**Kick-off: autonomous driving development vehicle**

University and industry labs need a small unmanned car on which to develop driving software. It must steer like a road car, with Ackermann geometry, so that their planners carry over. It maps a site, then follows waypoints at walking pace among people. We expect to build 100 a year.

**Size and load**
- At most 1,000 mm long, 950 wide and 1,000 high, and 70 kg without payload.
- The deck carries 50 kg. The autonomy equipment is part of that and leaves 36 kg for experiments, which are held by M6 screws anywhere along the deck.
- The autonomy equipment lifts off as one unit.

**Driving, fully laden**
- Top speed of at least 4 m/s.
- Climbs a 10 degree loading ramp and holds on it without power.
- Turns round in one sweep between walls 4.5 m apart.
- Keeps all four wheels on the ground when one stands 30 mm higher than the rest.
- At least 80 mm of ground clearance.

**Safety**
- A bystander on either side can stop it. From 1.5 m/s it halts within 1 m, and the computer keeps running.

**Energy**
- 24 V, with 2.5 hours of mapping per charge. The battery is changed in the field.

**Equipment that the labs have fixed**
- Laser scanner, 109 mm across and 81 high, optical centre 39 above its base, held by one M6 screw and two pins. It needs a free view all round, down to 15 degrees below the horizon.
- Two satellite antennas, 144 mm across, on 5/8-11 threads, at least 600 mm apart.
- Depth camera, 90 x 25 mm, looking forward.
- Screen, 308 x 193 mm, with a 75 x 75 mounting pattern, readable by someone standing in front.
- A 120 W computer.

**Environment**
- Outdoors on paved sites, with wet ground and light rain.

Processes and suppliers are open.

## Design

**What the ramp asks of the wheels**

I plan on a 42 kg chassis and 14 kg of autonomy kit. With 36 kg of payload that makes 92 kg, or 902 N. On the 10 degree ramp the slope takes 157 N and rolling resistance about 18 N. At a tyre radius of 135 mm, two driven wheels need 175 x 0.135 / 2 = 11.8 N m each.

**No room for a differential**

One central motor with a differential would need only one driver. But the rear axle line lies 135 mm above the ground and the tub's floor at 127. The tub is 157 mm high inside and the battery takes 108, so the two cannot be stacked. I therefore put a 350 W motor in each rear wheel and keep the tub for the battery.

Direct drive loses on current. At 0.155 N m/A the ramp would take 76 A. A planetary stage with 24, 36 and 96 teeth gives 4:1 and brings that down to 19 A, or 20.3 with gear losses, just over the driver's rated 20 A but far below its 50 A peak. The wheel has 10 N m rated and 25 N m peak, so the ramp is a short-term load. At 333 rpm the vehicle does 4.7 m/s.

The planet carrier stands still and the ring turns the shell, which is also the rim. A 6005 bearing locates the wheel and a 6200 floats on the axle's tip. The fixed axle is 42CrMo4, 25 mm thick with an 11 mm bore for the 9 mm motor cable. In bending its weakest place is the keyway under the stator, where it is 17 mm thick. Three times an even share of the laden weight, 680 N, puts 396 N on the outer bearing, 59 mm away. That gives 23 N m and about 60 MPa, or 180 with a notch factor of 3. Quenched and tempered, this steel yields above 650.

A 6 N m spring-applied brake on each rotor gives 24 N m at the wheel when power goes.

**Four wheels on uneven ground**

A stiff frame on four wheels lifts one of them at a 30 mm step. Independent arms in front would cure that, but they add four arms and two dampers, and the steering has to follow them. Instead the front axle is a beam that rocks on one pivot. It turns 4.7 degrees each way before it meets the cradle's roof, which is 42 mm across the 516 mm track.

The beam is milled from 6061 to save weight. At its pivot bore it is 34 mm deep and 30 wide. A wheel load of 680 N at 258 mm bends it with 175 N m, about 33 MPa. Notches may treble that to 99, and 6061-T6 yields at about 240.

At the rear, two equal arms per side, 66 mm long, give 22 mm of bump and 6 mm of droop. The damper lies on their diagonal. At full bump its 26 N/mm spring pushes with 125 + 26 x 16 = 541 N, or about 430 N at the wheel. A laden wheel carries about 225 N, and a rear one about 270 N with the payload behind the kit.

**Steering to 22 degrees**

A 100 W servo with a 40:1 gearbox turns a crank, and two tie rods lead to arms that point at the middle of the rear axle. At 19 degrees of crank the inner wheel stands at 22. The middle of the rear axle then runs on a radius of 1.55 m.

The front wheels roll freely, so mainly the tyres' contact patches scrub. I estimate 451 N x 0.8 x 17 mm = 6 N m, against 11 rated at the crank.

The crank's balls hang on 18 mm posts, close to the beam's pivot. This keeps the wheels from steering much as the beam rocks. It uses about 13 of the rod ends' 14 degrees of tilt, an estimate still to be tested.

**Tub, deck and rails**

At 100 a year I want no moulds. The tub is 2 mm S235, cut by laser, folded and welded. Doublers of 4 mm stand behind the suspension mounts, and a 3 mm frame closes the rear end. The cover is 1.5 mm sheet on ledges along the tub's walls.

Fixed holes in the deck would not let equipment stand anywhere. Two T-slot rails, 216 mm apart, take M6 nuts along their length.

**Getting the sensors clear of each other**

Antennas placed fore and aft would put one of them over the payload. I set them across the vehicle on folded wings, 688 mm apart, which makes the width 832 mm.

The scanner must look over their domes. A sheet tower puts its base at 779 mm and its optical centre at 818. The domes reach 696 mm and stay about 18 degrees below the horizon.

The screen hangs between two bent guard tubes, leaning 40 degrees from upright. The tubes also take knocks meant for the housing.

**How the families are made**

- Sheet parts are laser cut, and folded where they need it. Chassis sheet is steel. Kit sheet is 5052, to keep the upper mass low, except for the steel feet welded to the guard tubes.
- Beam, cradle, uprights and suspension arms are milled from 6061, and the knuckles from C45. The bores of arms and knuckles are reamed in line.
- Rims, motor shells and axles are turned, with a lead-in at bearing seats.
- The fascia, grille and wheel covers have shapes that sheet cannot follow. They are printed from PA12 powder.
- Motors, gears, brakes, bearings, dampers, battery, drivers and sensors are bought.

**Stopping without losing the computer**

A latching button sits on each flank. Both are in series with the contactor's coil and with the line that releases the brakes. The kit is fed ahead of the contactor, so it stays on. One 15 A fuse serves both the kit and the rear outlet, so they share that current.

Each hub motor unplugs at the tub's wall. Power and CAN reach the kit through one plug in its back panel. Other leads pass outer walls in sealing grommets, except the front light's, whose hole the glued light bar covers.

**Assembly and service**

The tub is welded and coated first. The front axle and steering follow, then the electronics on their tray, the rear suspension and wheels, the cover, rails and nose. The kit is built up on its own base.

The battery slides out at the rear after four M4 screws. The kit comes off after its plug and four M6 screws, but these lie behind the side panels, each held by seven screws. The panels must also be tipped out from under the wings, and the antenna leads that pass through them unscrewed. So it doesn't yet lift off as one unit. The M6 screws must become reachable from outside, or the labs be asked whether this will do.

**Check against the brief**

- Size: met, 868 x 832 x 860 mm over guard tubes, antennas and scanner.
- Mass: met at 56 kg by budget. The pieces may add up to nearer 62, so the first vehicle must be weighed.
- Load of 50 kg on the deck: met by the springs as calculated. Each 2 mm ledge bears 245 N, 12 mm from the wall: 44 MPa if only 100 mm of it carries, against 235. The kit's 14 kg is an estimate and leaves exactly 36 kg, so it must be weighed, and lightened if it is over.
- M6 fixing along the deck: met on the rails where the kit leaves them free, about 250 mm at the rear. A rail cap comes off to let more nuts in.
- Kit removable as a unit: open, since the side panels come off first. Tipping the side panels out from under the wings is to be tested.
- Speed: met, 4.7 m/s once an operator has lifted the wheel drivers' limit of 1.5 m/s.
- Ramp: met on torque for a short climb, 11.8 N m of 25 peak, or 12.6 if the vehicle comes out at 62 kg. The brakes hold 48 / 0.135 = 356 N against 157. Only the rear wheels drive and brake, so grip with the nose downhill is to be worked out and tested.
- Turning: met, 4.0 m over the outer antenna.
- One wheel 30 mm high: met, with about 41 mm available at the narrower rear track.
- Clearance: met, about 100 mm under the tub's rear end with the springs fully compressed.
- Stop within 1 m: to be tested. It takes 104 N, well within the brakes. The rear tyres will slide before the brakes reach their limit, and from full speed the stop is much longer. The wheel drivers are therefore delivered with a limit of 1.5 m/s, so that the computer cannot drive that fast among people. The limit lies under a password that only the operator holds, who may lift it on ground clear of people.
- Stop from either side, computer running: met by the circuit, but not for reach. The buttons sit 267 mm above the ground, under the wings; ISO 13850 recommends 600 to 1,700. A higher pair must be added in series.
- Run time: not shown. 720 Wh / 290 W = 2.5 hours, with no reserve. The mean draw is an estimate, to be tested. Ageing or cold cuts the hours further, so a larger battery or a lower draw is needed before release.
- Battery change in the field: met, with one hand tool.
- Antennas: met, 688 mm apart.
- Scanner's view: met, free to 18 degrees.
- Computer of 120 W: met, its converter gives 19 V x 10 A = 190 W.
- Camera and screen: met for mounting. Legibility in sunlight is to be tested.
- Wet ground and light rain: to be tested, first on the screen, the camera and their plugs, which stand outside the housing.

design.py (build123d, millimetres) builds the pieces and their assembly, and ends with product, the parts list, where each made piece names the folder of its shop programs. Its other words: bodies: what moves as one, the first standing still; joins: how the copies of a body hold; joints: a tree, each at 0 in the pose drawn; stops: copies that meet at the end of a range; loops: pins that close a linkage; couples: gears, screws, belts and cables; rolls: how it runs on the floor; springs: their two ends; cables: drawn only; order: each copy with the way it comes from, and how far; show: about six seconds of the product at work; along: threaded on before the wire is fixed; bends: pressed aside as the other moves; carries: the load of its use; yearly: how many are made in a year; spec: the ratings, loads, sizes and flows of such a product; drives: what moves each axis; tools: tool points with their payload; unit: two parts of one bought reducer or screw. Part 1 of 4:

FILE: design.py
"""Ackermann-steered research vehicle with two hub motors and an autonomy kit. X is forward, Y left, Z up."""

import math

from build123d import *


SIDES = {1: "left", -1: "right"}
NUMBERED = list(enumerate(SIDES, 1))
X, Y, Z = Vector(1, 0, 0), Vector(0, 1, 0), Vector(0, 0, 1)
UP = (Align.CENTER, Align.CENTER, Align.MIN)
CUT = Mode.SUBTRACT

# Fasteners; screws in tapped metal, clinch nuts and bought units go in with thread locker, as do the stub axles
CLEAR = {3: 3.4, 4: 4.5, 5: 5.5, 6: 6.6, 8: 8.4}
PITCH = {3: 0.5, 4: 0.7, 5: 0.8, 6: 1.0, 8: 1.25, 10: 1.5, 12: 1.25, 20: 1.5}
CLINCH = {3: 4.2, 4: 5.4, 6: 8.7}  # holes for self-clinching nuts
GROMMET_HOLE, PLUG_HOLE = 16, 25  # the larger lets a moulded plug through
SOCKET_HOLE, LEAD_IN, FORK_MOUTH = 16.2, 0.5, 1
EDGE_BREAK = 0.3  # on cut edges that a hand meets, by chamfer mill, tumbling or brushing the flat blank; not drawn

# Wheels; their own z points outward from the middle of the tyre
TYRE_R, TYRE_HALF, TREAD_PITCHES = 135, 40, 24  # four alike; wheelbase and one tyre make the chassis' length of 820
AXLE_X, AXLE_Z = 275, TYRE_R
BEAD_R, BEAD_HALF, BEAD_GRIP, RIM_R, RIM_HALF, HUBCAP_R = 76, 34, 1.6, 84, 37, 80
SEAT_47, SEAT_35, SEAT_30, SEAT_28 = [(d - 0.014) / 2 for d in (47, 35, 30, 28)]  # radii of the bearing seats, M7
COVER_TOP, TRIANGLE_R, TRIANGLE_W, TRIANGLE_T = 50, 52, 4.5, 1.5
FRONT_SCREW_R, REAR_SCREW_R = 24.5, 57.5
RIM_BORE_R, RIM_POCKET_R, HUB_R, HUB_IN, HUB_OUT, SPOKE_IN, SPOKES, SPOKE_W = 63, 70, 30, -18, 26, -4, 6, 7
WELL_R, HUMP_R, LIP_R = 68, 76.6, 2  # the well lets the bead over the flange, and the hump keeps it on its seat
HALF_BED = [(RIM_R, RIM_HALF), (RIM_R, BEAD_HALF, LIP_R), (BEAD_R, BEAD_HALF, LIP_R), (BEAD_R, 26.5, 3), (HUMP_R, 23, 3), (WELL_R, 4, 3)]
BED = [*[(r, -z, *rounding) for r, z, *rounding in HALF_BED], *HALF_BED[::-1]]
VALVE_R, VALVE_TURN, VALVE_SHANK, AIR_D, AIR_END = 69.5, 30, 14, 4, -8  # on the inner side of each wheel
STUB_SEAT, STUB_END, STUB_THREAD = -24, 41, 14

# Hub motor
SHELL_BORE_R, SHELL_POCKET_R, SHELL_BOSS, LID_SCREW_R = 63, 50, 42.5, 69.5
LID_FLOOR, LID_FLANGE, LID_BACK, LID_BOSS = -40, -39, -44, -60.5
SPIGOT_END, SPIGOT_BORE_R, O_RING_Z, O_GROOVE_R, O_GROOVE_W = -28, 59.5, -30.6, 61.4, 2.6  # a cord of 2, squeezed by a fifth
AXLE_D, AXLE_FLATS, AXLE_THREAD, AXLE_RELIEF_R, AXLE_BORE = 25, 21, 20, 8.8, 11  # the nut is drawn to 60 N m, with thread locker
AXLE_SEAT, AXLE_SHOULDER, AXLE_END = -62, -83.5, -99
COLLAR_R, COLLAR_IN, COLLAR_OUT, CABLE_PORT, PORT_L = 15, -42, -25, -34, 14
INNER_BEARING, ROTOR_BEARING, ROTOR_CLIP, OUTER_BEARING = -54, -11, 3, 30
STATOR_SEAT_R, ROTOR_SEAT_R, TIP_R = 8.51, 7.504, 4.99  # the outer bearing slides on the tip; the inner one locates the wheel
LID_CLIP, AXLE_CLIP = (49.5, 1.85, 1.75), (14.3, 1.1, 1)  # DIN 472 and 471: the groove's diameter and width, the ring's thickness
KEY_W, KEY_L, KEY_Z, KEY_FLOOR, KEYWAY_TOP = 5, 10, -19.5, 5.5, 10.8  # parallel key DIN 6885 A
STATOR_BORE_R, STATOR_R, STATOR_IN, STATOR_OUT, TERMINAL_R, TERMINAL_W, TERMINAL_H = 33, 50.4, -36, -22, 27, 12, 8
MAGNET_R, BELL_BORE_R, BELL_R, BELL_WEB, BELL_FACE, BELL_HUB_R, BELL_HUB_END, BELL_SQUARE = 51, 55.5, 58, 0, 5, 20, -13, 36
BRAKE_R, BRAKE_BORE_R, BRAKE_IN, BRAKE_OUT, DISC_R, DISC_IN, DISC_OUT, BRAKE_SCREW_R = 42, 21, -18, -1.5, 34, -6, -3.5, 26
ENCODER_Z, ENCODER_LEAD, BRAKE_LEAD = BRAKE_IN + 1, (18, -2), (26, 2)
MODULE, SUN_TEETH, PLANET_TEETH, GEAR_IN, GEAR_OUT, CARRIER_SQUARE = 1, 24, 36, 11, 21, 11
RING_TEETH, PLANET_R = SUN_TEETH + 2 * PLANET_TEETH, MODULE * (SUN_TEETH + PLANET_TEETH) / 2
RING_R, RING_SCREW_R, SUN_SCREW_R, SUN_FLANGE = 62, 56, 24, 3  # 4.5 of rim lies between the ring's tooth roots and its holes
SQUARE_IN, SQUARE_OUT, AXLE_TIP = GEAR_OUT + 0.5, OUTER_BEARING - 1, OUTER_BEARING + 9
TIP_SHIM = (10, 16, 0.5)  # DIN 988; against the outer bearing's inner ring it keeps the planet carrier on its square

# Tub and cover
TUB_T, TUB_Y, TUB_Z, TUB_REAR, TUB_FRONT, FLANGE_Y = 2, 96, 125, -350, 298, 122
TUB_IN, TUB_FLOOR = TUB_Y - TUB_T, TUB_Z + TUB_T
CHIN_X, NOSE_X, NOSE_FRONT, NOSE_Z, NOSE_T = 45, 104, 326, 196, 5
NOSE_TOP = NOSE_Z + NOSE_T
CHIN_END = NOSE_Z - 0.7  # a weld's root gap short of the nose floor
DECK_Z, COVER_T, COVER_R, COVER_REAR = 286, 1.5, 4, -356
TUB_TOP = DECK_Z - COVER_T
COVER_TOP_EDGE, COVER_WAIST, COVER_HEM = (346, 126, DECK_Z), (329, 167, 239), (323, 130, 198)
ARCH_Z, DECK_PORT_X, DECK_PORT, BROW_NOTCH = 263, -66, 30, [(360, -70), (334, -46), (334, 46), (360, 70)]
STOP_X, STOP_Z = 105, 267
RAIL_Y, RAIL_W, RAIL_H, RAIL_REAR, RAIL_FRONT, RAIL_FLOOR = 108, 34, 15, -276, 260, 4
RAIL_SCREWS, CAP_L, CAP_SCREW = (-240, -110, 20, 170), 26, 11
RAIL_TOP, DECK_SCREWS = DECK_Z + RAIL_H, (*RAIL_SCREWS, RAIL_REAR - CAP_SCREW, RAIL_FRONT + CAP_SCREW)
DECK_SEAM = [(286, -90), (304, -28), (304, 28), (286, 90)]
FASCIA_BACK, LIGHT_X, LIGHT_Z = 300, 316, 268
RIB_T, RIB_LAP, TAPE_T = 3, 8, 1  # the fascia's ribs lap inside the tub's walls, over sealing tape
FASCIA_SCREWS = [(309, s * 84) for s in SIDES]
BUMPER_SCREWS = [(314, y) for y in (-50, 0, 50)]
GUARD_SCREWS = [(349, y) for y in (-50, 50)]
BUMPER_T = 3

# Inside the tub
BULKHEAD_X, BULKHEAD_T, BATTERY_PLUG_Z, POLE_Y, ENABLE_PINS = -90.5, 3, 196, 10, (-4, 4)
BATTERY_L, BATTERY_W, BATTERY_H, BATTERY_REAR, BATTERY_NOSE, GUIDE_T, BATTERY_PLAY = 245, 130, 108, -344, 6, 1.5, 1
MOUTH_Y, MOUTH_TOP, TOOTH_Y, TOOTH_W, TOOTH_H = BATTERY_W / 2 + BATTERY_PLAY, TUB_FLOOR + BATTERY_H + BATTERY_PLAY, 30, 8, 6  # the tooth admits the battery one way only
BUFFER_D, BUFFER_H, BUFFERS = 19, 9, [(s * 45, z) for s in SIDES for z in (150, 216)]  # they stop the battery short of its socket
FRAME_T, DOUBLER_T, DOUBLER_FRONT = 3, 4, -198
DOUBLER_IN = TUB_IN - DOUBLER_T
PANEL_SCREWS = [(s * 83, z) for s in SIDES for z in (252, 267)]
HATCH_SCREWS = [(s * 79, z) for s in SIDES for z in (140, 230)]
PANEL_Z, PANEL_FACE, SWITCH_Y, METER_Y, CHARGE_Y, FUSES_Y, OUTLET_Y = 259, TUB_REAR - TUB_T, -62, -31, 1, 31, 62
PANEL_BLOCKS = {"Main switch": (SWITCH_Y, 19, 12.7), "Voltmeter": (METER_Y, 36, 16), "Fuse box": (FUSES_Y, 30, 16)}
TRAY_Z, TRAY_T, TRAY_X, TRAY_HALF, TRAY_SCREW, TRAY_SCREW_Y = 238, 2, -6, 78, 71, 84
TRAY_SCREWS = [(TRAY_X + a * TRAY_SCREW, b * TRAY_SCREW_Y) for a in SIDES for b in SIDES]
TRAY_PORTS, KIT_LEADS = [(-66, 0), (-64, 52)], [(-3, 6), (5, 2.5)]  # power and CAN: place across, diameter
BOARD_AT, BOARD_L, BOARD_W, BOARD_T, BOARD_R, STANDOFF_H = (8, 44), 100, 76, 1.6, 3, 8
BOARD_HOLES = [(x, y) for x in (-45, 45) for y in (-33, 33)]
BOARD_Z = TRAY_Z - TRAY_T + STANDOFF_H
BOARD_PLUGS = {"power": (-31, -30), "contactor": (-15, -30), "stop right": (-2, -30), "light": (11, -30), "steering": (28, -30), "drives": (-28, 30), "deck": (-10, 30), "radio": (9, 30), "stop left": (30, 30)}
DRIVER_X, DRIVER_Y, STEER_DRIVER, RADIO_AT, WALL_PORT = -20, 46, (240, 240), (236, 240), (150, 244)
FUSES_AT, CONTACTOR_AT, WHEEL_SOCKET, BULKHEAD_PORT = (22, -50), (-44, -64), (-334, 152), (76, 208)
ELBOW_Z, ELBOW_L, ROUND_PLUG_IN, ROUND_PLUG_OUT = 14, 12, 8, 14

# Front axle and steering
PIVOT_Z, BEAM_W, BEAM_TOP, BEAM_END_Z, BEAM_END_H = 150, 30, 168, 134, 26
BELLY_HALF = 20  # under its pivot the beam reaches as low as at its ends, between the cradle's cheeks
KINGPIN_Y, KINGPIN_D, KINGPIN_BUSH, BUSH_FLANGE, PIVOT_SHOULDER = 192, 10, 12, 1, 50
CRADLE_W, CRADLE_Y, CRADLE_ROOF, CRADLE_FOOT, CRADLE_Z, CRADLE_GAP = 49.8, 85, 175, 52, 133, 32.4  # 0.2 under the pivot's shoulder, so the nut cannot pinch the cheeks
CRADLE_SCREWS = [(AXLE_X, y) for y in (-66, -22, 22, 66)]
ROCK = math.degrees(math.acos((BEAM_TOP - PIVOT_Z) / math.hypot(CRADLE_Y, CRADLE_ROOF - PIVOT_Z)) - math.atan2(CRADLE_Y, CRADLE_ROOF - PIVOT_Z))
KNUCKLE_Z, KNUCKLE_TOP, KNUCKLE_HALF, KNUCKLE_BACK, KNUCKLE_FACE, KNUCKLE_SCREW = 123.2, 168, 26, 17, 42, 19  # with its arm 0.2 under the kingpin's shoulder
JAW_LOW, JAW_HIGH, KNUCKLE_NOSE = BEAM_END_Z - 1.2, BEAM_END_Z + BEAM_END_H + 1.2, -14
FRONT_Y = KINGPIN_Y + KNUCKLE_FACE - STUB_SEAT
STEER_ARM, STEER_ARM_T, BALL_W, ROD_END_L = (-62, -22), 5, 12, 36  # the arms point at the middle of the rear axle
BALL_SPACER, POST_L = 2, 18  # the posts hang the crank's balls as near to the beam's pivot as the rod ends' tilt allows
TIE_Z = KNUCKLE_TOP + STEER_ARM_T + BALL_SPACER + BALL_W / 2
SERVO_X, SERVO_BOLT, SERVO_RATIO, STEER_LOCK, STEER_STOP = 150, 34, 40, 19, 21.5  # the crank's angle at full lock and at the stops
STOP_PIN_D, STOP_PIN_L, STOP_PIN_R = 10, 28, 28  # in the beam, inboard of each kingpin
PAD_D, PAD_T, PAD_Y, PAD_Z = 14, 4, 56, 156  # on both faces of the beam, against the cradle's cheeks
PAD_R = PAD_D / 2 + 0.04  # pressed into its seat
CRANK_L, CRANK_Y, CRANK_T, CRANK_BOLT_R = AXLE_X + STEER_ARM[0] - SERVO_X, 15, 8, 15.75  # four M5 and a dowel on PCD 31.5
CRANK_Z = NOSE_Z - 3 - CRANK_T
DOWEL_SHANK, DOWEL_L, DOWEL_HEAD_D, DOWEL_HEAD_L, DIAMOND = 4, 12, 4.97, 6, (4.5, 7)  # the pilot centres the crank; a diamond head, of these diagonals, only clocks it
DOWEL_SEAT = DOWEL_SHANK - 0.02

# Rear suspension: a parallelogram with the damper on its diagonal
LINK, LINK_DROOP, LINK_GAP, LINK_R, PIVOT_Y = 66, 8, 69, 8, 115
ARM_IN, ARM_OUT, ARM_BAR, POST_HALF, POST_CHAMFER = 47, 55, (12, 24), 45.8, 4
HAUNCH_W, HAUNCH_L, HAUNCH_R = 19, 28, 8  # between the crossbar and each long leg
PIN_D, PIN_BUSH, PIN_L, EYE_W, EYE_SLOT = 8, 10, 110.4, 12, 12.4
AXLE_DROP, UPRIGHT_FOOT, TORQUE_T, TORQUE_SCREW = 31, 51, 6, 26
OUTER_Y, OUTER_Z = PIVOT_Y + LINK * math.cos(math.radians(LINK_DROOP)), AXLE_Z + AXLE_DROP
INNER_Z = OUTER_Z + LINK * math.sin(math.radians(LINK_DROOP))
REAR_Y = OUTER_Y + LINK_R - AXLE_SEAT
MOUNT_HALF, MOUNT_EAR, MOUNT_BACK = 72, 4.5, TUB_Y - PIVOT_Y
MOUNT_SCREWS = [(s * 63, z) for s in SIDES for z in (15, 45)]
LINK_RANGE = (-5, 19)  # from the sag under the vehicle's own weight, 125 N on each spring; at -5 the spring still presses


def damper_length(lift):
    slope = math.radians(LINK_DROOP - lift)
    return math.hypot(LINK * math.cos(slope), LINK_GAP + LINK * math.sin(slope))


DAMPER_L = damper_length(0)
SPRING_OD, SPRING_WIRE, SPRING_TURNS, SPRING_SEAT = 34, 4.5, 6, 24
SPRING_L = DAMPER_L - 2 * SPRING_SEAT

# Kit
FOOT_T, FOOT_W, FOOT_IN, FOOT_OUT, FOOT_BOLTS, FOOT_OFFSET = 8, 36, 92, 149, (88, 252), 8
BASE_Z, BASE_T = RAIL_TOP + FOOT_T, 3
BASE_TOP = BASE_Z + BASE_T
KIT_Y, KIT_T, SIDE_T, SIDE_Z, ROOF_Z = 142, 2, 3, 305, 598
KIT_FRONT, KIT_KNEE, KIT_SLOPE = 368, 446, 50.5
BASE_FRONT = KIT_FRONT - KIT_T
ROOF_FRONT = KIT_FRONT - (ROOF_Z - KIT_KNEE) / math.tan(math.radians(KIT_SLOPE))
BACK_LINE = [(64, SIDE_Z), (10, 453), (54, ROOF_Z)]
SIDE_SCREWS_X, SIDE_SCREWS_Z, SIDE_TOP_Z = (78, 216), (329, 446, 528), 562
SIDE_SLOT_X, SIDE_SLOT_Z, SIDE_SLOT_L, SIDE_SLOT_W, SIDE_RECESS = 178, 406, 112, 10, 1
SIDE_SLOT_HOLES, SIDE_COUNTERBORE = (-46, -18, 18, 46), 13
SIDE_SCREWS = [(x, z) for x in SIDE_SCREWS_X for z in SIDE_SCREWS_Z] + [(SIDE_SCREWS_X[0], SIDE_TOP_Z)]
FOOT_CENTRES = [x + FOOT_OFFSET for x in FOOT_BOLTS]
FRONT_SCREWS = [(y, 295) for y in (-76, 0, 76)]
SHELF_Z, BACK_SCREW_Y, COAX_PORT = 427, 70, (150, 576)
SHELF_POSTS = [(x, s * y) for x, y in ((128, 126), (290, 122)) for s in SIDES]
FAN_Z, FAN_Y, FAN_W, FAN_T, FAN_PITCH, KIT_SOCKET_Z = 369, 50, 60, 25, 50, 336
SHELF_PORTS, ROOF_PORT, SCREEN_PORT = [(156, -24), (156, 24)], (120, 0), 508
CAMERA_LEAD, LIDAR_LEAD = (4, 2.5), (-4, 3.5)  # in the roof's grommet: place along, diameter
COMPUTER_AT, CONVERTER_AT = (262, 0), (112, 62)
SHELF_UNITS = {"Lidar box": (88, -78), "Satellite receiver": (88, 78), "Router": (240, -68), "CAN adapter": (240, 68)}
TUBE_D, TUBE_WALL, TUBE_Y, TUBE_BEND, TUBE_TOP, SCREEN_SLOPE = 20, 2, 112, 35, 621, 50
TUBE_BROW_X, TUBE_KNEE_Z, TUBE_PLATE_T, TUBE_FRONT_Z, TUBE_REAR_X = 248, 369, 3, 282, 10
DOWN_SCREEN = Vector(math.cos(math.radians(SCREEN_SLOPE)), 0, -math.sin(math.radians(SCREEN_SLOPE)))
SCREEN_PLANE = Plane((TUBE_BROW_X, 0, TUBE_TOP), DOWN_SCREEN, DOWN_SCREEN.cross(Y))
TUBE_PATH = [(BASE_FRONT + TUBE_PLATE_T, TUBE_FRONT_Z), (TUBE_BROW_X + (TUBE_TOP - TUBE_KNEE_Z) / math.tan(math.radians(SCREEN_SLOPE)), TUBE_KNEE_Z), (TUBE_BROW_X, TUBE_TOP), (44, TUBE_TOP), (-16, 432), (TUBE_REAR_X, BASE_TOP + TUBE_PLATE_T)]
TUBE_SPARE, TUBE_SCREWS, TUBE_PLATE_HOLES = 12, (80, 205), [(x, -19) for x in (-10, 10)]
SCREEN_W, SCREEN_H, SCREEN_T, SCREEN_AT, SCREEN_TRAY_T, VESA = 308, 193, 8, 143, 1.5, 75
WING_ROOT, WING_TIP, WING_END, WING_SCREWS = (149, ROOF_Z + KIT_T), (312, 639), 364, [(x, 129) for x in (104, 165, 226)]
WING_FOLD, WING_TAB, WING_TAB_SCREWS = 146, 126, [(133, z) for z in (538, 576)]  # the apron is screwed to the slope
ANTENNA_AT = (151, 344)
TOWER_TOP, TOWER_FRONT, TOWER_REAR, TOWER_HEEL, TOWER_TOP_Y, TOWER_FOOT_Y = 779, 213, 90, 76, 49.5, 95.5
TOWER_SCREWS = [(x, s * 106) for x in (92, 190) for s in SIDES]
LIDAR_X, LIDAR_D, LIDAR_H, LIDAR_PINS, CAMERA_Z, CAMERA_SCREWS = 145, 109, 80.7, 38, 763, 22.5
BRACKET_SCREWS = [(s * 51, z) for s in SIDES for z in (632, 686)]


def between(a, b, at):
    """The second number of the point on the line a to b whose first number is at."""
    return a[1] + (b[1] - a[1]) * (at - a[0]) / (b[0] - a[0])


def back_x(z):
    a, b = BACK_LINE[:2] if z < BACK_LINE[1][1] else BACK_LINE[1:]
    return between(a[::-1], b[::-1], z)


def back_plane(z):
    """On the housing's rear outline at height z, facing backward."""
    return Plane((back_x(z), 0, z), Y, (-1, 0, back_x(z + 1) - back_x(z)))


KIT_SOCKET = back_plane(KIT_SOCKET_Z).offset(SIDE_T)


def tower_y(z):
    return between((TOWER_TOP, TOWER_TOP_Y), (WING_ROOT[1], TOWER_FOOT_Y), z)


def polar(r, count, start=0):
    return [(r * math.cos(a := math.radians(start + 360 * k / count)), r * math.sin(a)) for k in range(count)]


def grid(l, w, at=(0, 0)):
    return [(at[0] + a * l / 2, at[1] + b * w / 2) for a in (-1, 1) for b in (-1, 1)]


SERVO_SCREWS = grid(2 * SERVO_BOLT, 2 * SERVO_BOLT, (SERVO_X, 0))
BACK_SCREWS_Z = (SHELF_Z - 15, ROOF_Z - 15)
FLANK = Vector(0, DECK_Z - COVER_WAIST[2], COVER_WAIST[1] - COVER_TOP_EDGE[1]).normalized()
STOP_Y = between((DECK_Z, COVER_TOP_EDGE[1]), (COVER_WAIST[2], COVER_WAIST[1]), STOP_Z)
SLOPE_PLANE = Plane((between((KIT_KNEE, KIT_FRONT), (ROOF_Z, ROOF_FRONT), SCREEN_PORT), 0, SCREEN_PORT), Y, (ROOF_Z - KIT_KNEE, 0, KIT_FRONT - ROOF_FRONT))
# Length, width, height and the pattern of M4 holes underneath of the cased units
CASES = {"Wheel driver": (100, 70, 34, (80, 50)), "Steering driver": (80, 56, 28, (60, 36)), "Radio receiver": (46, 30, 14, (26, 0)), "Fuse block": (56, 56, 26, (40, 0)), "Contactor": (44, 44, 26, (28, 0)),
         "Computer": (153, 177, 74, (100, 100)), "Converter": (74, 74, 32, (56, 0)), "Lidar box": (76, 70, 28, (56, 0)), "Satellite receiver": (76, 80, 32, (56, 0)), "Router": (110, 90, 28, (80, 0)), "CAN adapter": (90, 50, 22, (60, 0))}
# Their sockets and studs: kind, the way that it faces, and its place on that face
PLUGS, PLUG_IN, PLUG_OUT = {"Signal plug": (10, 6), "USB plug": (13, 7), "USB-C plug": (12, 6), "Network plug": (12, 9), "Power plug": (16, 9), "Motor plug": (24, 14), "Lidar plug": (18, 10)}, 6, 10
PLUG_GRIP = 0.015  # a side; the plugs' latches are not drawn
PORTS = {
    "Wheel driver": {"motor": ("Motor plug", Z, 41, 0), "power": ("Power plug", X, 0, 20), "bus left": ("Signal plug", Z, -41, 12), "bus right": ("Signal plug", Z, -41, -20)},
    "Steering driver": {"motor": ("Motor plug", Z, -31, 0), "power": ("Power plug", -X, 12, 14), "bus": ("Signal plug", -X, -16, 14)},
    "Radio receiver": {"bus": ("Signal plug", -X, 0, 7)},
    "Fuse block": {"plus": ("stud", Z, -18, -20), "switched": ("stud", Z, -18, -2), "minus": ("stud", Z, -18, 18), "rear": ("Power plug", -X, 15, 17),
                   "steering": ("Power plug", X, -17, 17), "right": ("Power plug", X, 0, 17), "left": ("Power plug", X, 17, 17)},
    "Contactor": {"in": ("stud", Z, -12, -6), "out": ("stud", Z, 12, 12), "coil": ("Signal plug", Y, 0, 7)},
    "Computer": {"power": ("Power plug", -X, 62, 18), "network": ("Network plug", -X, -24, 46), "camera": ("USB plug", -X, 18, 60), "adapter": ("USB plug", -X, 24, 46), "receiver": ("USB plug", -X, 30, 32), "screen": ("USB-C plug", Z, 68, 0)},
    "Converter": {"in": ("Power plug", Z, -28, 0), "out": ("Power plug", X, 0, 18)},
    "Lidar box": {"power": ("Signal plug", X, 20, 14), "router": ("Signal plug", X, 0, 14), "network": ("Network plug", X, -20, 14), "receiver": ("Signal plug", Y, -18, 14), "lidar": ("Lidar plug", Z, 12, 0)},
    "Satellite receiver": {"power": ("Signal plug", -Y, -18, 14), "computer": ("USB plug", X, -18, 16), "left": ("stud", Z, 0, 14), "right": ("stud", Z, 0, -14)},
    "Router": {"power": ("Signal plug", -X, -10, 14), "lidar": ("Network plug", -X, -30, 14), "computer": ("Network plug", -X, 18, 14)},
    "CAN adapter": {"bus": ("Signal plug", -X, 10, 12), "computer": ("USB plug", -X, -12, 12)},
}


def on(plane, y, z, *radius):
    """The corner at y and z on a slanted plane."""
    n, o = plane.z_dir, plane.origin
    return o.X - (n.Y * (y - o.Y) + n.Z * (z - o.Z)) / n.X, y, z, *radius


def tab_screws(side, out=0):
    return [Vector(on(SLOPE_PLANE, side * y, z)) + SLOPE_PLANE.z_dir * out for y, z in WING_TAB_SCREWS]


def case_holes(name, at=(0, 0)):
    return sorted(set(grid(*CASES[name][3], at)))


def port_plane(name, port):
    """On a cased unit's face, looking out of this socket."""
    (l, w, h, _), (_, way, u, v) = CASES[name], PORTS[name][port]
    return Plane((u, v, h) if way.Z else (u, way.Y * w / 2, v) if way.Y else (way.X * l / 2, u, v), X if way.Y else Y, way)


def fan_plane(side):
    """On the back panel's inner face, looking into the housing."""
    plane = back_plane(FAN_Z)
    return Plane(plane.origin + Y * side * FAN_Y, Y, -plane.z_dir)


def inner_wheel_angle(crank):
    """How far the wheel on the inside of the bend is turned, with the crank at this angle."""
    arm, ball = Vector(STEER_ARM), Vector(CRANK_L, CRANK_Y)
    kingpin = Vector(AXLE_X - SERVO_X, KINGPIN_Y)
    rod, span = (kingpin + arm - ball).length, ball.rotate(Axis.Z, -crank) - kingpin
    return arm.get_angle(span) - math.degrees(math.acos((arm.length ** 2 + span.length ** 2 - rod ** 2) / (2 * arm.length * span.length)))


# Features that the pieces share


def outline(corners):
    """A flat face through corners (x, y, z); a fourth number rounds that corner."""
    face = Face(Wire.make_polygon([c[:3] for c in corners]))
    for radius in {c[3] for c in corners if len(c) > 3}:
        spots = [Vector(c[:3]) for c in corners if c[3:] == (radius,)]
        face = face.fillet_2d(radius, [v for v in face.vertices() if any((Vector(v) - p).length < 1e-4 for p in spots)])
    return face


def drawn(plane, corners):
    """Corners (u, v) or (u, v, radius) of a sketch on a plane, in space."""
    return [(*plane.from_local_coords(c[:2]), *c[2:]) for c in corners]


def both(half, axis=1):
    """A symmetric outline from its one half."""
    return [*half, *[tuple(-v if i == axis else v for i, v in enumerate(c)) for c in reversed(half)]]


def hand(corners, side, axis=1):
    return [tuple(side * v if i == axis else v for i, v in enumerate(c)) for c in corners]


def slab(plane, corners, amount, mode=Mode.ADD, **words):
    extrude(outline(drawn(plane, corners)), amount, dir=plane.z_dir, mode=mode, **words)


def turned(corners, mode=Mode.ADD):
    """Revolves corners (r, z) about Z."""
    revolve(outline(drawn(Plane.XZ, corners)), Axis.Z, mode=mode)


def centre_hole(end, way=1, mouth=3):
    """The corners of a 60 degree centre in a shaft's end."""
    return [(mouth / 2, end), (0, end - way * mouth * math.sqrt(3) / 2)]


def holes(d, points, way, depth):
    with Locations(*[Plane(p, z_dir=way) for p in points]):
        Cylinder(d / 2, depth, align=UP, mode=CUT)


def lead_in(d, points, way, size=LEAD_IN):
    """Chamfers the mouths of holes."""
    with Locations(*[Plane(p, z_dir=way) for p in points]):
        Cone(d / 2 + size, d / 2, size, align=UP, mode=CUT)


def bores(d, points, way, depth, through=False):
    """Holes that something is fitted into, with a lead-in at the mouth, or at both if it comes from either end."""
    holes(d, points, way, depth)
    lead_in(d, points, way)
    if through:
        lead_in(d, [Vector(p) + way * depth for p in points], -way)


def square_flats(across, z, height):
    """Four flats on a round."""
    for turn in range(0, 360, 90):
        slab(level(z), [(*Vector(across / 2 + u, v).rotate(Axis.Z, turn),)[:2] for u, v in ((0, -across / 2), (3, -across / 2), (3, across / 2), (0, across / 2))], height, CUT)


def pierce(d, points, way):
    """Holes through the sheet at these points."""
    holes(d, [Vector(p) - Vector(way).normalized() * 4.5 for p in points], way, 9)


def tapped(d, points, way, depth):
    """Blind tapped holes; the core is drilled three pitches deeper."""
    holes(d, points, way, depth)
    holes(d - PITCH[d], points, way, depth + 3 * PITCH[d])


def window(plane, corners):
    slab(plane, corners, 4.5, CUT, both=True)


def slots(plane, lines, width, reach=4.5):
    """Round-ended slots through a sheet, each along a line of points."""
    with BuildSketch(plane) as cut:
        for line in lines:
            for a, b in zip(line, line[1:]):
                SlotCenterPoint((Vector(a) + Vector(b)) / 2, b, width)
    extrude(cut.sketch, reach, both=True, mode=CUT)


def folded(t, radius, inward, base, *flanges):
    """Sheet metal. base is a panel's outline on one skin, and the metal lies toward inward of it.
    Each flange is (number of the panel that it hangs on, its outline on the same skin); its first two corners lie on the bend line.
    A third item (from, to, depth) is a slot that interrupts the bend."""
    skins, normals, cuts, bends = [outline(base)], [Vector(inward).normalized()], [[]], []
    for parent, corners, *slot in flanges:
        a, b = Vector(corners[0][:3]), Vector(corners[1][:3])
        along, middle, skin = (b - a).normalized(), (a + b) / 2, outline(corners)
        back, out = (next(u for s in (1, -1) if face.is_inside(middle + (u := face.normal_at().cross(along) * s) * 2)) for face in (skins[parent], skin))
        angle, axis, closing = (-back).get_angle(out), (-back).cross(out).normalized(), out.dot(normals[parent]) > 0
        skin_r = radius + t if closing else radius
        setback = skin_r * math.tan(math.radians(angle / 2))
        skins.append(skin)
        normals.append(normals[parent].rotate(Axis((0, 0, 0), axis), angle))
        cuts.append([])
        marks = [a, *[a + along * s for each in slot for s in each[:2]], b]
        for run in zip(marks[::2], marks[1::2]):
            edge = [p + back * setback for p in run]
            section = Face(Wire.make_polygon([*edge, *[p + normals[parent] * t for p in reversed(edge)]]))
            bends.append(Solid.revolve(section, angle, Axis(edge[0] + normals[parent] * (skin_r if closing else -skin_r), axis)))
        for panel, into in ((parent, back), (len(skins) - 1, out)):
            strips = [(a, b, setback), *[(marks[1], marks[2], each[2]) for each in slot]]
            for end, way in ((a, -along), (b, along)):
                goes_on = skins[panel].is_inside(end + way * (t + 8) + into * (setback / 2 + 0.3), 1e-3)
                strips += [(end, end + way * t, setback + t)] * (goes_on or bool(slot)) + [(end, end + way * (t + 16), setback)] * (not goes_on)  # a relief, or the corner trimmed
            cuts[panel] += [Face(Wire.make_polygon([p - into * 0.5, q - into * 0.5, q + into * deep, p + into * deep])) for p, q, deep in strips]
    panels = []
    for skin, normal, strips in zip(skins, normals, cuts):
        for strip in strips:
            skin = skin.cut(strip).faces().sort_by(SortBy.AREA)[-1]
        panels.append(Solid.extrude(skin, normal * t))
    return panels[0].fuse(*panels[1:], *bends, tol=1e-4).clean()


def facing(origin, normal, x_dir=None):
    return Location(Plane(origin=origin, x_dir=x_dir, z_dir=normal))


def along_x(x):
    """A sketch plane across the vehicle: u is y, v is z."""
    return Plane.YZ.offset(x)


def along_y(y):
    """A sketch plane along the vehicle: u is x, v is z; it extrudes toward -y."""
    return Plane.XZ.offset(-y)


def level(z):
    return Plane.XY.offset(z)


# Chassis: body


def make_tub():
    with BuildPart() as tub:
        top = TUB_TOP - TUB_T
        wall = [(TUB_REAR, TUB_Z), (CHIN_X - 4, TUB_Z), (NOSE_X - 2, NOSE_Z - 3), (TUB_FRONT, NOSE_Z - 3), (TUB_FRONT, top), (TUB_REAR, top)]
        walls = [(0, drawn(along_y(s * TUB_Y), wall)) for s in SIDES]
        chin = [(CHIN_X, -90, TUB_Z), *both([(CHIN_X, 90, TUB_Z), (CHIN_X + 5, TUB_IN - 0.5, between((CHIN_X, TUB_Z), (NOSE_X, CHIN_END), CHIN_X + 5)), (NOSE_X, TUB_IN - 0.5, CHIN_END)])[:-1]]  # its seams and corners are welded tight
        add(folded(TUB_T, TUB_T, Z, both([(TUB_REAR, TUB_Y, TUB_Z), (CHIN_X, TUB_Y, TUB_Z)]), *walls, (0, chin)))
        for s in SIDES:
            pierce(CLEAR[6], [(x - AXLE_X, s * TUB_Y, INNER_Z + z) for x, z in MOUNT_SCREWS], Y)
            pierce(CLEAR[4], [(x, s * TUB_Y, z) for x, z in (case_holes("Radio receiver", RADIO_AT) if s > 0 else case_holes("Steering driver", STEER_DRIVER))], Y)
            for d, (x, z) in ((SOCKET_HOLE, WHEEL_SOCKET), (GROMMET_HOLE, WALL_PORT)):
                pierce(d, [(x, s * TUB_Y, z)], Y)
            pierce(CLEAR[4], [(x, y, TUB_Z) for x, y in case_holes("Wheel driver", (DRIVER_X, s * DRIVER_Y))], Z)
            pierce(3, [(BULKHEAD_X - 8, s * TUB_Y, 144)], Y)
            slots(along_y(s * TUB_Y), [[(BULKHEAD_X + BULKHEAD_T / 2, z) for z in (142, 158)]], 2.4)  # for the bulkhead's plug weld
    return tub.part


def make_ledge():  # welded along the top of each wall
    with BuildPart() as ledge:
        notch = [(STOP_X + 20, FLANGE_Y, 3), (STOP_X + 20, TUB_Y + 4, 3), (STOP_X - 20, TUB_Y + 4, 3), (STOP_X - 20, FLANGE_Y, 3)]  # for the stop button
        slab(Plane.XY, [(TUB_REAR, TUB_IN), (TUB_FRONT, TUB_IN), (TUB_FRONT, FLANGE_Y, 3), *notch, (TUB_REAR, FLANGE_Y, 3)], TUB_T)
        pierce(CLINCH[4], [(x, RAIL_Y, 0) for x in DECK_SCREWS], Z)
    return ledge.part


def make_doubler():  # welded inside each wall, from floor to ledge, behind the suspension mount
    rear, low, top = TUB_REAR + FRAME_T, TUB_FLOOR + TUB_T, TUB_TOP - TUB_T
    with BuildPart() as doubler:
        slab(Plane.XY, [(rear, low), (DOUBLER_FRONT, low, 8), (DOUBLER_FRONT, top, 8), (rear, top)], DOUBLER_T)
        holes(CLINCH[6], [(x - AXLE_X, INNER_Z + z, 0) for x, z in MOUNT_SCREWS], Z, DOUBLER_T)
        holes(SOCKET_HOLE, [(*WHEEL_SOCKET, 0)], Z, DOUBLER_T)
        holes(12, [(-AXLE_X, INNER_Z + z, 0) for z in (0, LINK_GAP / 2, LINK_GAP)], Z, DOUBLER_T)  # for plug welds
    return doubler.part


def battery_mouth(grown=0, low=TUB_FLOOR):
    """The opening that the battery slides through, so much wider all round."""
    side, top, left, right = MOUTH_Y + grown, MOUTH_TOP + grown, TOOTH_Y + TOOTH_W / 2 - grown, TOOTH_Y - TOOTH_W / 2 + grown
    return [(side, low), (side, top, 3), (left, top), (left, top - TOOTH_H, 1), (right, top - TOOTH_H, 1), (right, top), (-side, top, 3), (-side, low)]


def make_rear_frame():  # welded all round into the tub's end
    with BuildPart() as frame:
        slab(along_x(TUB_REAR), both([(TUB_IN - TUB_T, TUB_FLOOR), (TUB_IN, TUB_FLOOR + TUB_T), (TUB_IN, TUB_TOP)], 0), FRAME_T)
        window(along_x(TUB_REAR), battery_mouth())
        window(along_x(TUB_REAR), both([(75, PANEL_Z - 12, 3), (75, PANEL_Z + 12, 3)], 0))
        pierce(CLINCH[4], [(TUB_REAR, y, z) for y, z in HATCH_SCREWS + PANEL_SCREWS], X)
    return frame.part


def make_nose_floor():
    with BuildPart() as floor:
        slab(level(NOSE_Z), both([(NOSE_X, TUB_IN), (NOSE_FRONT, TUB_IN, 4)]), NOSE_T)
        for d, points in ((44, [(SERVO_X, 0)]), (5, SERVO_SCREWS), (CLEAR[6], CRADLE_SCREWS), (CLINCH[6], BUMPER_SCREWS), (CLEAR[4], FASCIA_SCREWS)):
            holes(d, [(*p, NOSE_Z) for p in points], Z, NOSE_T)
    return floor.part


def make_bulkhead():
    with BuildPart() as wall:
        slab(along_x(BULKHEAD_X), both([(TUB_IN - 4, TUB_FLOOR), (TUB_IN, TUB_FLOOR + 4), (TUB_IN, 276), (60, 276, 4), (60, 244, 4)], 0), BULKHEAD_T)
        window(along_x(BULKHEAD_X), both([(20.6, BATTERY_PLUG_Z - 10.6), (20.6, BATTERY_PLUG_Z + 10.6)], 0))
        pierce(CLINCH[4], [(BULKHEAD_X, s * 29, BATTERY_PLUG_Z) for s in SIDES], X)
        pierce(PLUG_HOLE, [(BULKHEAD_X, s * BULKHEAD_PORT[0], BULKHEAD_PORT[1]) for s in SIDES], X)
    return wall.part


def make_battery_guide():  # its foot is turned outward, so the battery slides on the bare floor
    top, half = MOUTH_TOP - TUB_FLOOR + GUIDE_T, BATTERY_L / 2 - 1
    with BuildPart() as guide:
        lips = [(0, [(-half, 0, z), (half, 0, z), (half - 6, w, z, 4), (6 - half, w, z, 4)]) for z, w in ((GUIDE_T, 14), (top, -14))]
        add(folded(GUIDE_T, GUIDE_T, -Y, [(-half, 0, GUIDE_T), (half, 0, GUIDE_T), (half, 0, top), (-half, 0, top)], *lips))
        for x in (-56, 56):
            window(along_y(0), [(x - 44, 22, 10), (x + 44, 22, 10), (x + 44, top - 22, 10), (x - 44, top - 22, 10)])
    return guide.part


def make_rear_panel():  # its slotted ears show under the cover's corners
    face = along_x(PANEL_FACE)
    with BuildPart() as panel:
        slab(face, both([(120, 282, 3), (126, 262, 3), (120, 240, 3), (TUB_Y, 240, 2), (TUB_Y - 4, PANEL_Z - 14, 2)], 0), TUB_T)
        slots(face, [[(s * 105, z), (s * 116, z)] for s in SIDES for z in (249, 256)], 4)
        pierce(CLEAR[4], [(TUB_REAR, y, z) for y, z in PANEL_SCREWS], X)
        pierce(SOCKET_HOLE, [(TUB_REAR, y, PANEL_Z) for y in (CHARGE_Y, OUTLET_Y)], X)
        for y, l, w in PANEL_BLOCKS.values():
            window(face, [(y + a * (l + 0.2) / 2, PANEL_Z + b * (w + 0.2) / 2) for a, b in ((-1, -1), (1, -1), (1, 1), (-1, 1))])
    return panel.part


def make_hatch():
    top = PANEL_Z - 17
    with BuildPart() as hatch:
        grip = [(TUB_REAR, -40, top), (TUB_REAR, 40, top), (TUB_REAR - 16, 34, top, 4), (TUB_REAR - 16, -34, top, 4)]
        add(folded(TUB_T, TUB_T, -X, drawn(along_x(TUB_REAR), both([(90, TUB_Z, 6), (90, top, 6)], 0)), (0, grip)))
        pierce(CLEAR[4], [(TUB_REAR, y, z) for y, z in HATCH_SCREWS], X)
    return hatch.part


def make_hatch_pad():  # a frame that plugs the mouth and presses the battery home
    with BuildPart() as pad:
        slab(along_x(TUB_REAR), battery_mouth(0.5, TUB_FLOOR - 0.5), 8)
        slab(along_x(TUB_REAR), both([(MOUTH_Y - 10, TUB_FLOOR + 10, 6), (MOUTH_Y - 10, MOUTH_TOP - 14, 6)], 0), 8, CUT)
    return pad.part


def make_tray_rail():  # welded to each wall
    with BuildPart() as rail:
        leg = [(-TRAY_HALF, TUB_IN, 0), (TRAY_HALF, TUB_IN, 0), (TRAY_HALF, TUB_IN, -16, 3), (-TRAY_HALF, TUB_IN, -16, 3)]
        add(folded(TUB_T, TUB_T, -Z, [(-TRAY_HALF, TUB_IN, 0), (TRAY_HALF, TUB_IN, 0), (TRAY_HALF, TUB_IN - 18, 0, 3), (-TRAY_HALF, TUB_IN - 18, 0, 3)], (0, leg)))
        pierce(CLINCH[4], [(s * TRAY_SCREW, TRAY_SCREW_Y, 0) for s in SIDES], Z)
    return rail.part


def make_electronics_tray():  # it drops between the ledges with 2 to spare a side
    z = TRAY_Z - TRAY_T
    with BuildPart() as tray:
        slab(level(z), both([(TRAY_X - TRAY_HALF, TUB_IN - 2, 4), (TRAY_X + TRAY_HALF, TUB_IN - 2, 4)]), TRAY_T)
        pierce(CLINCH[3], [(BOARD_AT[0] + x, BOARD_AT[1] + y, z) for x, y in BOARD_HOLES], Z)
        pierce(CLEAR[4], [(*p, z) for p in TRAY_SCREWS + case_holes("Fuse block", FUSES_AT) + case_holes("Contactor", CONTACTOR_AT)], Z)
        pierce(PLUG_HOLE, [(*p, z) for p in TRAY_PORTS], Z)
    return tray.part


def make_top_cover(seam=True):
    def flank(x, z):
        return x, between((DECK_Z, COVER_TOP_EDGE[1]), (COVER_WAIST[2], COVER_WAIST[1]), z), z

    with BuildPart() as cover:
        waist_rear = (-176, *COVER_WAIST[1:])
        shoulders = [(0, hand([flank(COVER_REAR + 4, DECK_Z), COVER_TOP_EDGE, COVER_WAIST, waist_rear, (*flank(-204, ARCH_Z), 4), (*flank(COVER_REAR + 12, ARCH_Z), 3)], s)) for s in SIDES]
        skirts = [(k + 1, hand([waist_rear, COVER_WAIST, COVER_HEM, (-100, *COVER_HEM[1:], 20)], s)) for k, s in enumerate(SIDES)]
        lip = [(COVER_REAR, -116, DECK_Z), (COVER_REAR, 116, DECK_Z), (COVER_REAR, 116, DECK_Z - 13, 3), (COVER_REAR, -116, DECK_Z - 13, 3)]
        add(folded(COVER_T, COVER_R, -Z, both([flank(COVER_REAR, DECK_Z), COVER_TOP_EDGE]), *shoulders, *skirts, (0, lip)))
        window(level(DECK_Z), BROW_NOTCH)
        if seam:
            slots(level(DECK_Z), [DECK_SEAM], 0.5, 0.25)
        window(level(DECK_Z), both([(DECK_PORT_X - DECK_PORT / 2, DECK_PORT / 2, 3), (DECK_PORT_X + DECK_PORT / 2, DECK_PORT / 2, 3)]))
        for s in SIDES:
            pierce(CLEAR[4], [(x, s * RAIL_Y, DECK_Z) for x in DECK_SCREWS], Z)
            pierce(22.3, [(STOP_X, s * STOP_Y, STOP_Z)], (0, s * FLANK.Y, FLANK.Z))  # IEC 60947-5-1, 22 mm
    return cover.part


RAIL_SECTION = [(RAIL_W / 2, 0), (RAIL_W / 2, RAIL_H - 1), (RAIL_W / 2 - 1, RAIL_H), (4.1, RAIL_H), (4.1, RAIL_H - 3), (8.3, RAIL_H - 3), (8.3, RAIL_FLOOR)]  # slot 8, for M6 T-nuts
RAIL_VOID = [(10.8, 2.5), (14.5, 2.5), (14.5, 12), (10.8, 12)]


def make_rail():
    with BuildPart() as rail:
        slab(along_x(RAIL_REAR), both(RAIL_SECTION, 0), RAIL_FRONT - RAIL_REAR)
        for s in SIDES:
            slab(along_x(RAIL_REAR), [(s * u, v) for u, v in RAIL_VOID], RAIL_FRONT - RAIL_REAR, CUT)
        holes(CLEAR[4], [(x, 0, 0) for x in RAIL_SCREWS], Z, RAIL_FLOOR)
    return rail.part

def make_rail_cap():
    with BuildPart() as cap:
        slab(along_y(RAIL_W / 2), [(0, 0), (CAP_L, 0), (CAP_L - 7, RAIL_H, 2), (0, RAIL_H)], RAIL_W)
        slab(along_x(0), both([(RAIL_W / 2, 0), (RAIL_W / 2 - 1.5, RAIL_H, 1.5)], 0), CAP_L, Mode.INTERSECT)
        slab(level(RAIL_H), both([(0, 4.1), (CAP_SCREW, 4.1)]), -3, CUT)  # the rail's slot runs on into it
        holes(CLEAR[4], [(CAP_SCREW, 0, 0)], Z, RAIL_H)
        holes(8, [(CAP_SCREW, 0, RAIL_FLOOR)], Z, RAIL_H)
        for s in SIDES:  # pegs in the rail's hollows
            slab(level(3), hand([(0, 11.2), (-4, 11.2), (-4, 14.1), (0, 14.1)], s), 8.5)
    return cap.part


def nose_section(inset):
    """The cover's cross-section, so far inside its outer skin."""
    face = outline(drawn(along_x(0), both([COVER_TOP_EDGE[1:], COVER_WAIST[1:], COVER_HEM[1:]], 0)))
    rim = face.outer_wire().offset_2d(-inset, kind=Kind.INTERSECTION) if inset else face.outer_wire()
    half = sorted(((v.Y, v.Z) for v in rim.vertices() if v.Y > 0), key=lambda p: -p[1])
    return both([(*half[0], 6), (*half[1], 6), half[2]], 0)


def nose_edge(ahead):
    """The side view of all that lies more than so far ahead of the cover's front edge."""
    return [(between((COVER_WAIST[2], COVER_WAIST[0]), (DECK_Z, COVER_TOP_EDGE[0]), 290) + ahead, 290), (COVER_WAIST[0] + ahead, COVER_WAIST[2]), (between((COVER_WAIST[2], COVER_WAIST[0]), (COVER_HEM[2], COVER_HEM[0]), 190) + ahead, 190), (400, 190), (400, 290)]


def make_fascia():
    sill, rib_end, hollow_y, hollow_top = NOSE_TOP + 3, TUB_FRONT - RIB_LAP, 59, 237
    with BuildPart() as rim:
        slab(along_x(FASCIA_BACK), nose_section(0), 60)
        slab(along_y(180), nose_edge(1.5), 360, Mode.INTERSECT)
    with BuildPart() as fascia:
        slab(along_x(FASCIA_BACK), nose_section(COVER_T + 1), 60)
        add(rim.part)
        slab(along_y(180), nose_edge(5), 360, CUT)
        slab(level(DECK_Z - 8), [(x + 5, y) for x, y in BROW_NOTCH], 10, CUT)
        slab(level(NOSE_TOP), both([(290, 180), (360, 180)]), -10, CUT)
        # the recess, which narrows toward the light
        loft([outline(drawn(along_x(x), both(half, 0))) for x, half in ((LIGHT_X, [(104, 278), (128, 239), (108, sill)]), (LIGHT_X + 14, [(120, 280), (158, 239), (126, sill)]), (360, [(122, 280), (159, 239), (127, sill)]))], ruled=True, mode=CUT)
        # the middle block and the ribbed cheeks beside it
        slab(along_y(62), [(LIGHT_X, sill), (346, sill), (346, 226), (338, 240), (LIGHT_X, 240)], 124)
        slab(along_y(50), [(339.2, 240), (345.6, 229), (345.6, 207), (350, 207), (350, 240)], 100, CUT)
        for s in SIDES:
            slab(along_y(s * 84 + 22), [(LIGHT_X, sill), (340, sill), (LIGHT_X + 3, 259), (LIGHT_X, 259)], 44)
            for k in range(6):
                slab(along_y(s * (67 + 7 * k) + 0.8), [(338.5, sill + 1), (342, sill + 1), (LIGHT_X + 5, 260), (LIGHT_X + 1.5, 260)], 1.6, CUT)
            slab(along_x(LIGHT_X - 1), hand([(106, 280), (112, 280), (143, 239), (118, sill), (106, sill)], s, 0), 7)
            slots(along_x(LIGHT_X + 6), [hand([(109, 272 - 11 * k), (136 - 7 * k, 239 - 2 * k), (113 - k, 208 + 5 * k)], s, 0) for k in range(3)], 1.4, 1)
            slab(along_x(LIGHT_X + 16), hand([(121, 275), (126, 280), (138, 267), (133, 262)], s, 0), 1.6, CUT)  # a slit in the recess
        # hollow behind, with two screw bosses
        slab(along_x(FASCIA_BACK), both([(118, 280), (156, 239), (124, sill), (94, sill), (94, 218), (74, 218), (74, NOSE_TOP)], 0), LIGHT_X - 3 - FASCIA_BACK, CUT)
        slab(along_y(hollow_y), [(FASCIA_BACK, NOSE_TOP), (342, NOSE_TOP), (342, 226), (335, hollow_top), (FASCIA_BACK, hollow_top)], 2 * hollow_y, CUT)
        # a cross wall on the nose floor and a rib inside each wall close the tub
        slab(along_x(NOSE_FRONT - 2 - RIB_T), both([(hollow_y, NOSE_TOP), (hollow_y, hollow_top)], 0), RIB_T)
        for s in SIDES:
            slab(level(NOSE_TOP), [(x, s * (TUB_IN - TAPE_T - y)) for x, y in ((rib_end, 0), (LIGHT_X, 0), (LIGHT_X, RIB_T), (rib_end, RIB_T))], TUB_TOP - TAPE_T - NOSE_TOP)
        holes(3.3, [(*p, NOSE_TOP) for p in FASCIA_SCREWS], Z, 13)
        holes(8, [(LIGHT_X - 4, 0, LIGHT_Z)], X, 5)
    return fascia.part


def make_grille():
    with BuildPart() as grille:
        slab(along_y(58), [(LIGHT_X, 240), (338, 240), (338, 244), (LIGHT_X + 6, 259), (LIGHT_X, 259)], 116)
        for k in range(-8, 9):
            slab(along_y(6 * k + 0.6), [(337, 243), (340, 244), (LIGHT_X + 6, 261), (LIGHT_X + 4, 258.7)], 1.2, CUT)
        slab(level(240), both([(LIGHT_X, 58), (LIGHT_X + 6, 58), (338, 50)]), 20, Mode.INTERSECT)
        slab(along_y(48), [(LIGHT_X + 3, 240), (333, 240), (333, 242), (LIGHT_X + 3, 254)], 96, CUT)
    return grille.part


def make_bumper():  # the corners between its folds are open
    top, z = 236, NOSE_Z - BUMPER_T
    brow, chin = Vector(402, 92, top), Vector(372, 118, z)
    crease = (chin - brow).normalized()
    cheek = Plane(brow, crease, (chin - brow).cross(Vector(366, 168, 224) - brow))

    def on_cheek(y, h):
        n = cheek.z_dir
        return brow.X - (n.Y * (y - brow.Y) + n.Z * (h - top)) / n.X, y, h

    def on_face(y, h):
        return between((top, brow.X), (z, chin.X), h), y, h

    with BuildPart() as bumper:
        face = both([(*brow,), (*chin,)])
        shelf = [(chin.X, -108, z), (chin.X, 108, z), (338, 108, z, 4), (326, 72, z), (303, 72, z, 4), (303, -72, z, 4), (326, -72, z), (338, -108, z, 4)]
        lip = [(brow.X, -86, top), (brow.X, 86, top), (brow.X - 22, 86, top, 3), (brow.X - 22, -86, top, 3)]
        cheeks = [(0, hand([(*brow + crease * 14,), (*chin - crease * 4,), (*on_cheek(164, 213), 3), (*on_cheek(168, 224), 3)], s)) for s in SIDES]
        add(folded(BUMPER_T, BUMPER_T, (chin - brow).cross(-Y), face, (0, shelf), (0, lip), *cheeks))
        extrude(outline(both([(*on_face(80, 220), 2), (*on_face(90, 205), 2)])), 4, both=True, mode=CUT)
        for s in SIDES:
            extrude(outline(hand([(*on_cheek(115, 222), 1.5), (*on_cheek(157, 218.5), 1.5), (*on_cheek(125, 205), 1.5)], s)), 4, both=True, mode=CUT)
        pierce(CLEAR[6], [(*p, z) for p in BUMPER_SCREWS], Z)
        pierce(CLINCH[4], [(*p, z) for p in GUARD_SCREWS], Z)
    return bumper.part


def make_lower_guard():
    z = NOSE_Z - BUMPER_T - TUB_T
    top, low = Vector(333, 74, z), Vector(313, 55, 151)
    n = (low - top).cross(Vector(316, 128, z) - top)

    def on_cheek(y, h):
        return top.X - (n.Y * (y - top.Y) + n.Z * (h - z)) / n.X, y, h

    with BuildPart() as guard:
        flange = [(top.X, -68, z), (top.X, 68, z), (360, 68, z, 4), (360, -68, z, 4)]
        cheeks = [(0, hand([(*top + (low - top) * 0.09,), (*low,), (*on_cheek(66, 144), 2), (*on_cheek(96, 144), 3), (*on_cheek(124, 176), 3), (*on_cheek(127, z - 1), 2)], s)) for s in SIDES]
        add(folded(TUB_T, TUB_T, (low - top).cross(-Y), both([(*top,), (*low,)]), (0, flange), *cheeks))
        for s in SIDES:
            extrude(outline(hand([(*on_cheek(70, 152), 1), (*on_cheek(94, 152), 1), (*on_cheek(92, 148), 1), (*on_cheek(76, 148), 1)], s)), 3, both=True, mode=CUT)
        pierce(CLEAR[4], [(*p, z) for p in GUARD_SCREWS], Z)
    return guard.part


def make_controller_board():
    with BuildPart() as board:
        with BuildSketch():
            RectangleRounded(BOARD_L, BOARD_W, BOARD_R)
            with Locations(*BOARD_HOLES):
                Circle(1.6, mode=CUT)
        extrude(amount=BOARD_T)
    return board.part


# Chassis: front axle and steering


def make_axle_cradle():
    with BuildPart() as cradle:
        slab(along_x(-CRADLE_W / 2), both([(CRADLE_Y, NOSE_Z), (CRADLE_Y, CRADLE_ROOF), (CRADLE_FOOT, CRADLE_Z, 6)], 0), CRADLE_W)
        slab(level(CRADLE_ROOF), both([(-CRADLE_GAP / 2, 90), (CRADLE_GAP / 2, 90)]), -50, CUT)
        slab(along_y(CRADLE_Y), both([(CRADLE_GAP / 2 + FORK_MOUTH, CRADLE_Z), (CRADLE_GAP / 2, CRADLE_Z + FORK_MOUTH)], 0), 2 * CRADLE_Y, CUT)
        bores(KINGPIN_D, [(CRADLE_W / 2, 0, PIVOT_Z)], -X, CRADLE_W)
        tapped(6, [(0, y, NOSE_Z) for _, y in CRADLE_SCREWS], -Z, 14)
    return cradle.part


def make_front_beam():
    end, top = KINGPIN_Y + BEAM_W / 2, BEAM_END_Z + BEAM_END_H
    with BuildPart() as beam:
        slab(along_x(-BEAM_W / 2), both([(120, BEAM_TOP, 30), (155, top, 30), (end, top), (end, BEAM_END_Z), (166, BEAM_END_Z, 30), (108, PIVOT_Z - 10, 30), (BELLY_HALF, BEAM_END_Z, 30)], 0), BEAM_W)
        with BuildSketch(level(BEAM_END_Z)):
            SlotOverall(2 * end, BEAM_W, rotation=90)
        extrude(amount=BEAM_TOP - BEAM_END_Z, mode=Mode.INTERSECT)
        bores(KINGPIN_BUSH, [(-BEAM_W / 2, 0, PIVOT_Z)], X, BEAM_W, True)
        bores(KINGPIN_BUSH, [(0, s * KINGPIN_Y, BEAM_END_Z) for s in SIDES], Z, BEAM_END_H, True)
        bores(STOP_PIN_D - 0.02, [(0, s * (KINGPIN_Y - STOP_PIN_R), top) for s in SIDES], -Z, BEAM_END_H)
        for face in SIDES:
            bores(PAD_D, [(face * BEAM_W / 2, s * PAD_Y, PAD_Z) for s in SIDES], -face * X, PAD_T - BUSH_FLANGE)
    return beam.part


def make_thrust_pad():
    return make_round([(0, 0), (PAD_R - LEAD_IN, 0), (PAD_R, LEAD_IN), (PAD_R, PAD_T - LEAD_IN), (PAD_R - LEAD_IN, PAD_T), (0, PAD_T)])


def make_knuckle():
    with BuildPart() as knuckle:
        slab(level(KNUCKLE_Z), both([(KNUCKLE_HALF, KNUCKLE_FACE, 3), (KNUCKLE_HALF, -6, 6), (10, KNUCKLE_NOSE, 12)], 0), KNUCKLE_TOP - KNUCKLE_Z)
        slab(along_y(KNUCKLE_BACK), both([(30, JAW_LOW), (30, JAW_HIGH)], 0), 40, CUT)
        slab(along_x(-KNUCKLE_HALF), [(KNUCKLE_NOSE, JAW_LOW - FORK_MOUTH), (KNUCKLE_NOSE + FORK_MOUTH, JAW_LOW), (KNUCKLE_NOSE + FORK_MOUTH, JAW_HIGH), (KNUCKLE_NOSE, JAW_HIGH + FORK_MOUTH)], 2 * KNUCKLE_HALF, CUT)
        bores(KINGPIN_D, [(0, 0, KNUCKLE_TOP)], -Z, KNUCKLE_TOP - KNUCKLE_Z)
        holes(6, [(s * KNUCKLE_SCREW, 0, JAW_HIGH) for s in SIDES], Z, KNUCKLE_TOP - JAW_HIGH)
        tapped(12, [(0, KNUCKLE_FACE, AXLE_Z)], -Y, STUB_THREAD + 2)
    return knuckle.part


def make_steering_arm():
    with BuildPart() as arm:
        with BuildSketch():
            SlotCenterToCenter(2 * KNUCKLE_SCREW, 24)
            SlotCenterPoint((Vector(STEER_ARM) + Vector(-KNUCKLE_SCREW, 0)) / 2, STEER_ARM, 22)
        extrude(amount=STEER_ARM_T)
        flank, tip = -STOP_PIN_D / 2, -STOP_PIN_R - 7  # a web that meets the stop pin
        web = [(*Vector(p).rotate(Axis.Z, -inner_wheel_angle(STEER_STOP)),)[:2] for p in ((flank, 0), (flank, tip))]
        slab(Plane.XY, [web[0], (*web[1], 3), (STEER_ARM[0], STEER_ARM[1] - 11), STEER_ARM], STEER_ARM_T)
        for d, p in ((KINGPIN_D + 0.4, (0, 0)), *[(CLEAR[6], (s * KNUCKLE_SCREW, 0)) for s in SIDES], (CLEAR[8], STEER_ARM)):
            holes(d, [(*p, 0)], Z, STEER_ARM_T)
    return arm.part


def make_steering_crank():
    with BuildPart() as crank:
        with BuildSketch():
            Circle(22)
            with Locations(*[(CRANK_L, s * CRANK_Y) for s in SIDES]):
                Circle(11)
            Polygon((0, -22), (CRANK_L, -CRANK_Y - 11), (CRANK_L + 11, -CRANK_Y), (CRANK_L + 11, CRANK_Y), (CRANK_L, CRANK_Y + 11), (0, 22), align=None)
        extrude(amount=CRANK_T)
        holes(10, [(0, 0, 0)], Z, CRANK_T)
        holes(DOWEL_SEAT, [(CRANK_BOLT_R, 0, 0)], Z, CRANK_T)
        holes(CLEAR[5], [(*p, 0) for p in polar(CRANK_BOLT_R, 4, 45)], Z, CRANK_T)
        holes(8, [(CRANK_L, s * CRANK_Y, 0) for s in SIDES], Z, CRANK_T)
    return crank.part


POST_OUTLINE = [(5.5, 0), (8, 8), (8, POST_L)]


def make_ball_post():
    return make_round([(CLEAR[8] / 2, 0), *POST_OUTLINE, (CLEAR[8] / 2, POST_L)])


STUB_ROOT, STUB_SHOULDER = STUB_SEAT - STUB_THREAD, HUB_OUT - 0.5


def make_stub_axle():
    with BuildPart() as axle:
        turned([(0, STUB_ROOT), (5, STUB_ROOT), (6, STUB_ROOT + 1), (6, STUB_SEAT - 3), (5, STUB_SEAT - 3), (5, STUB_SEAT), (10.5, STUB_SEAT), (10.5, HUB_IN), (7.5, HUB_IN), (7.5, STUB_SHOULDER - 0.5), (7, STUB_SHOULDER),
                (3.9, STUB_SHOULDER), (3.9, STUB_SHOULDER + 3), (5, STUB_SHOULDER + 3), (5, STUB_END - 1), (4, STUB_END), *centre_hole(STUB_END)])
        for s in SIDES:
            slab(along_x(s * 9), both([(12, STUB_SEAT), (12, HUB_IN)], 0), s * 3, CUT)  # 18 spanner
    return axle.part


def make_sleeve(bore, outside, length):
    with BuildPart() as sleeve:
        turned([(bore / 2, 0), (outside / 2, 0), (outside / 2, length), (bore / 2, length)])
    return sleeve.part
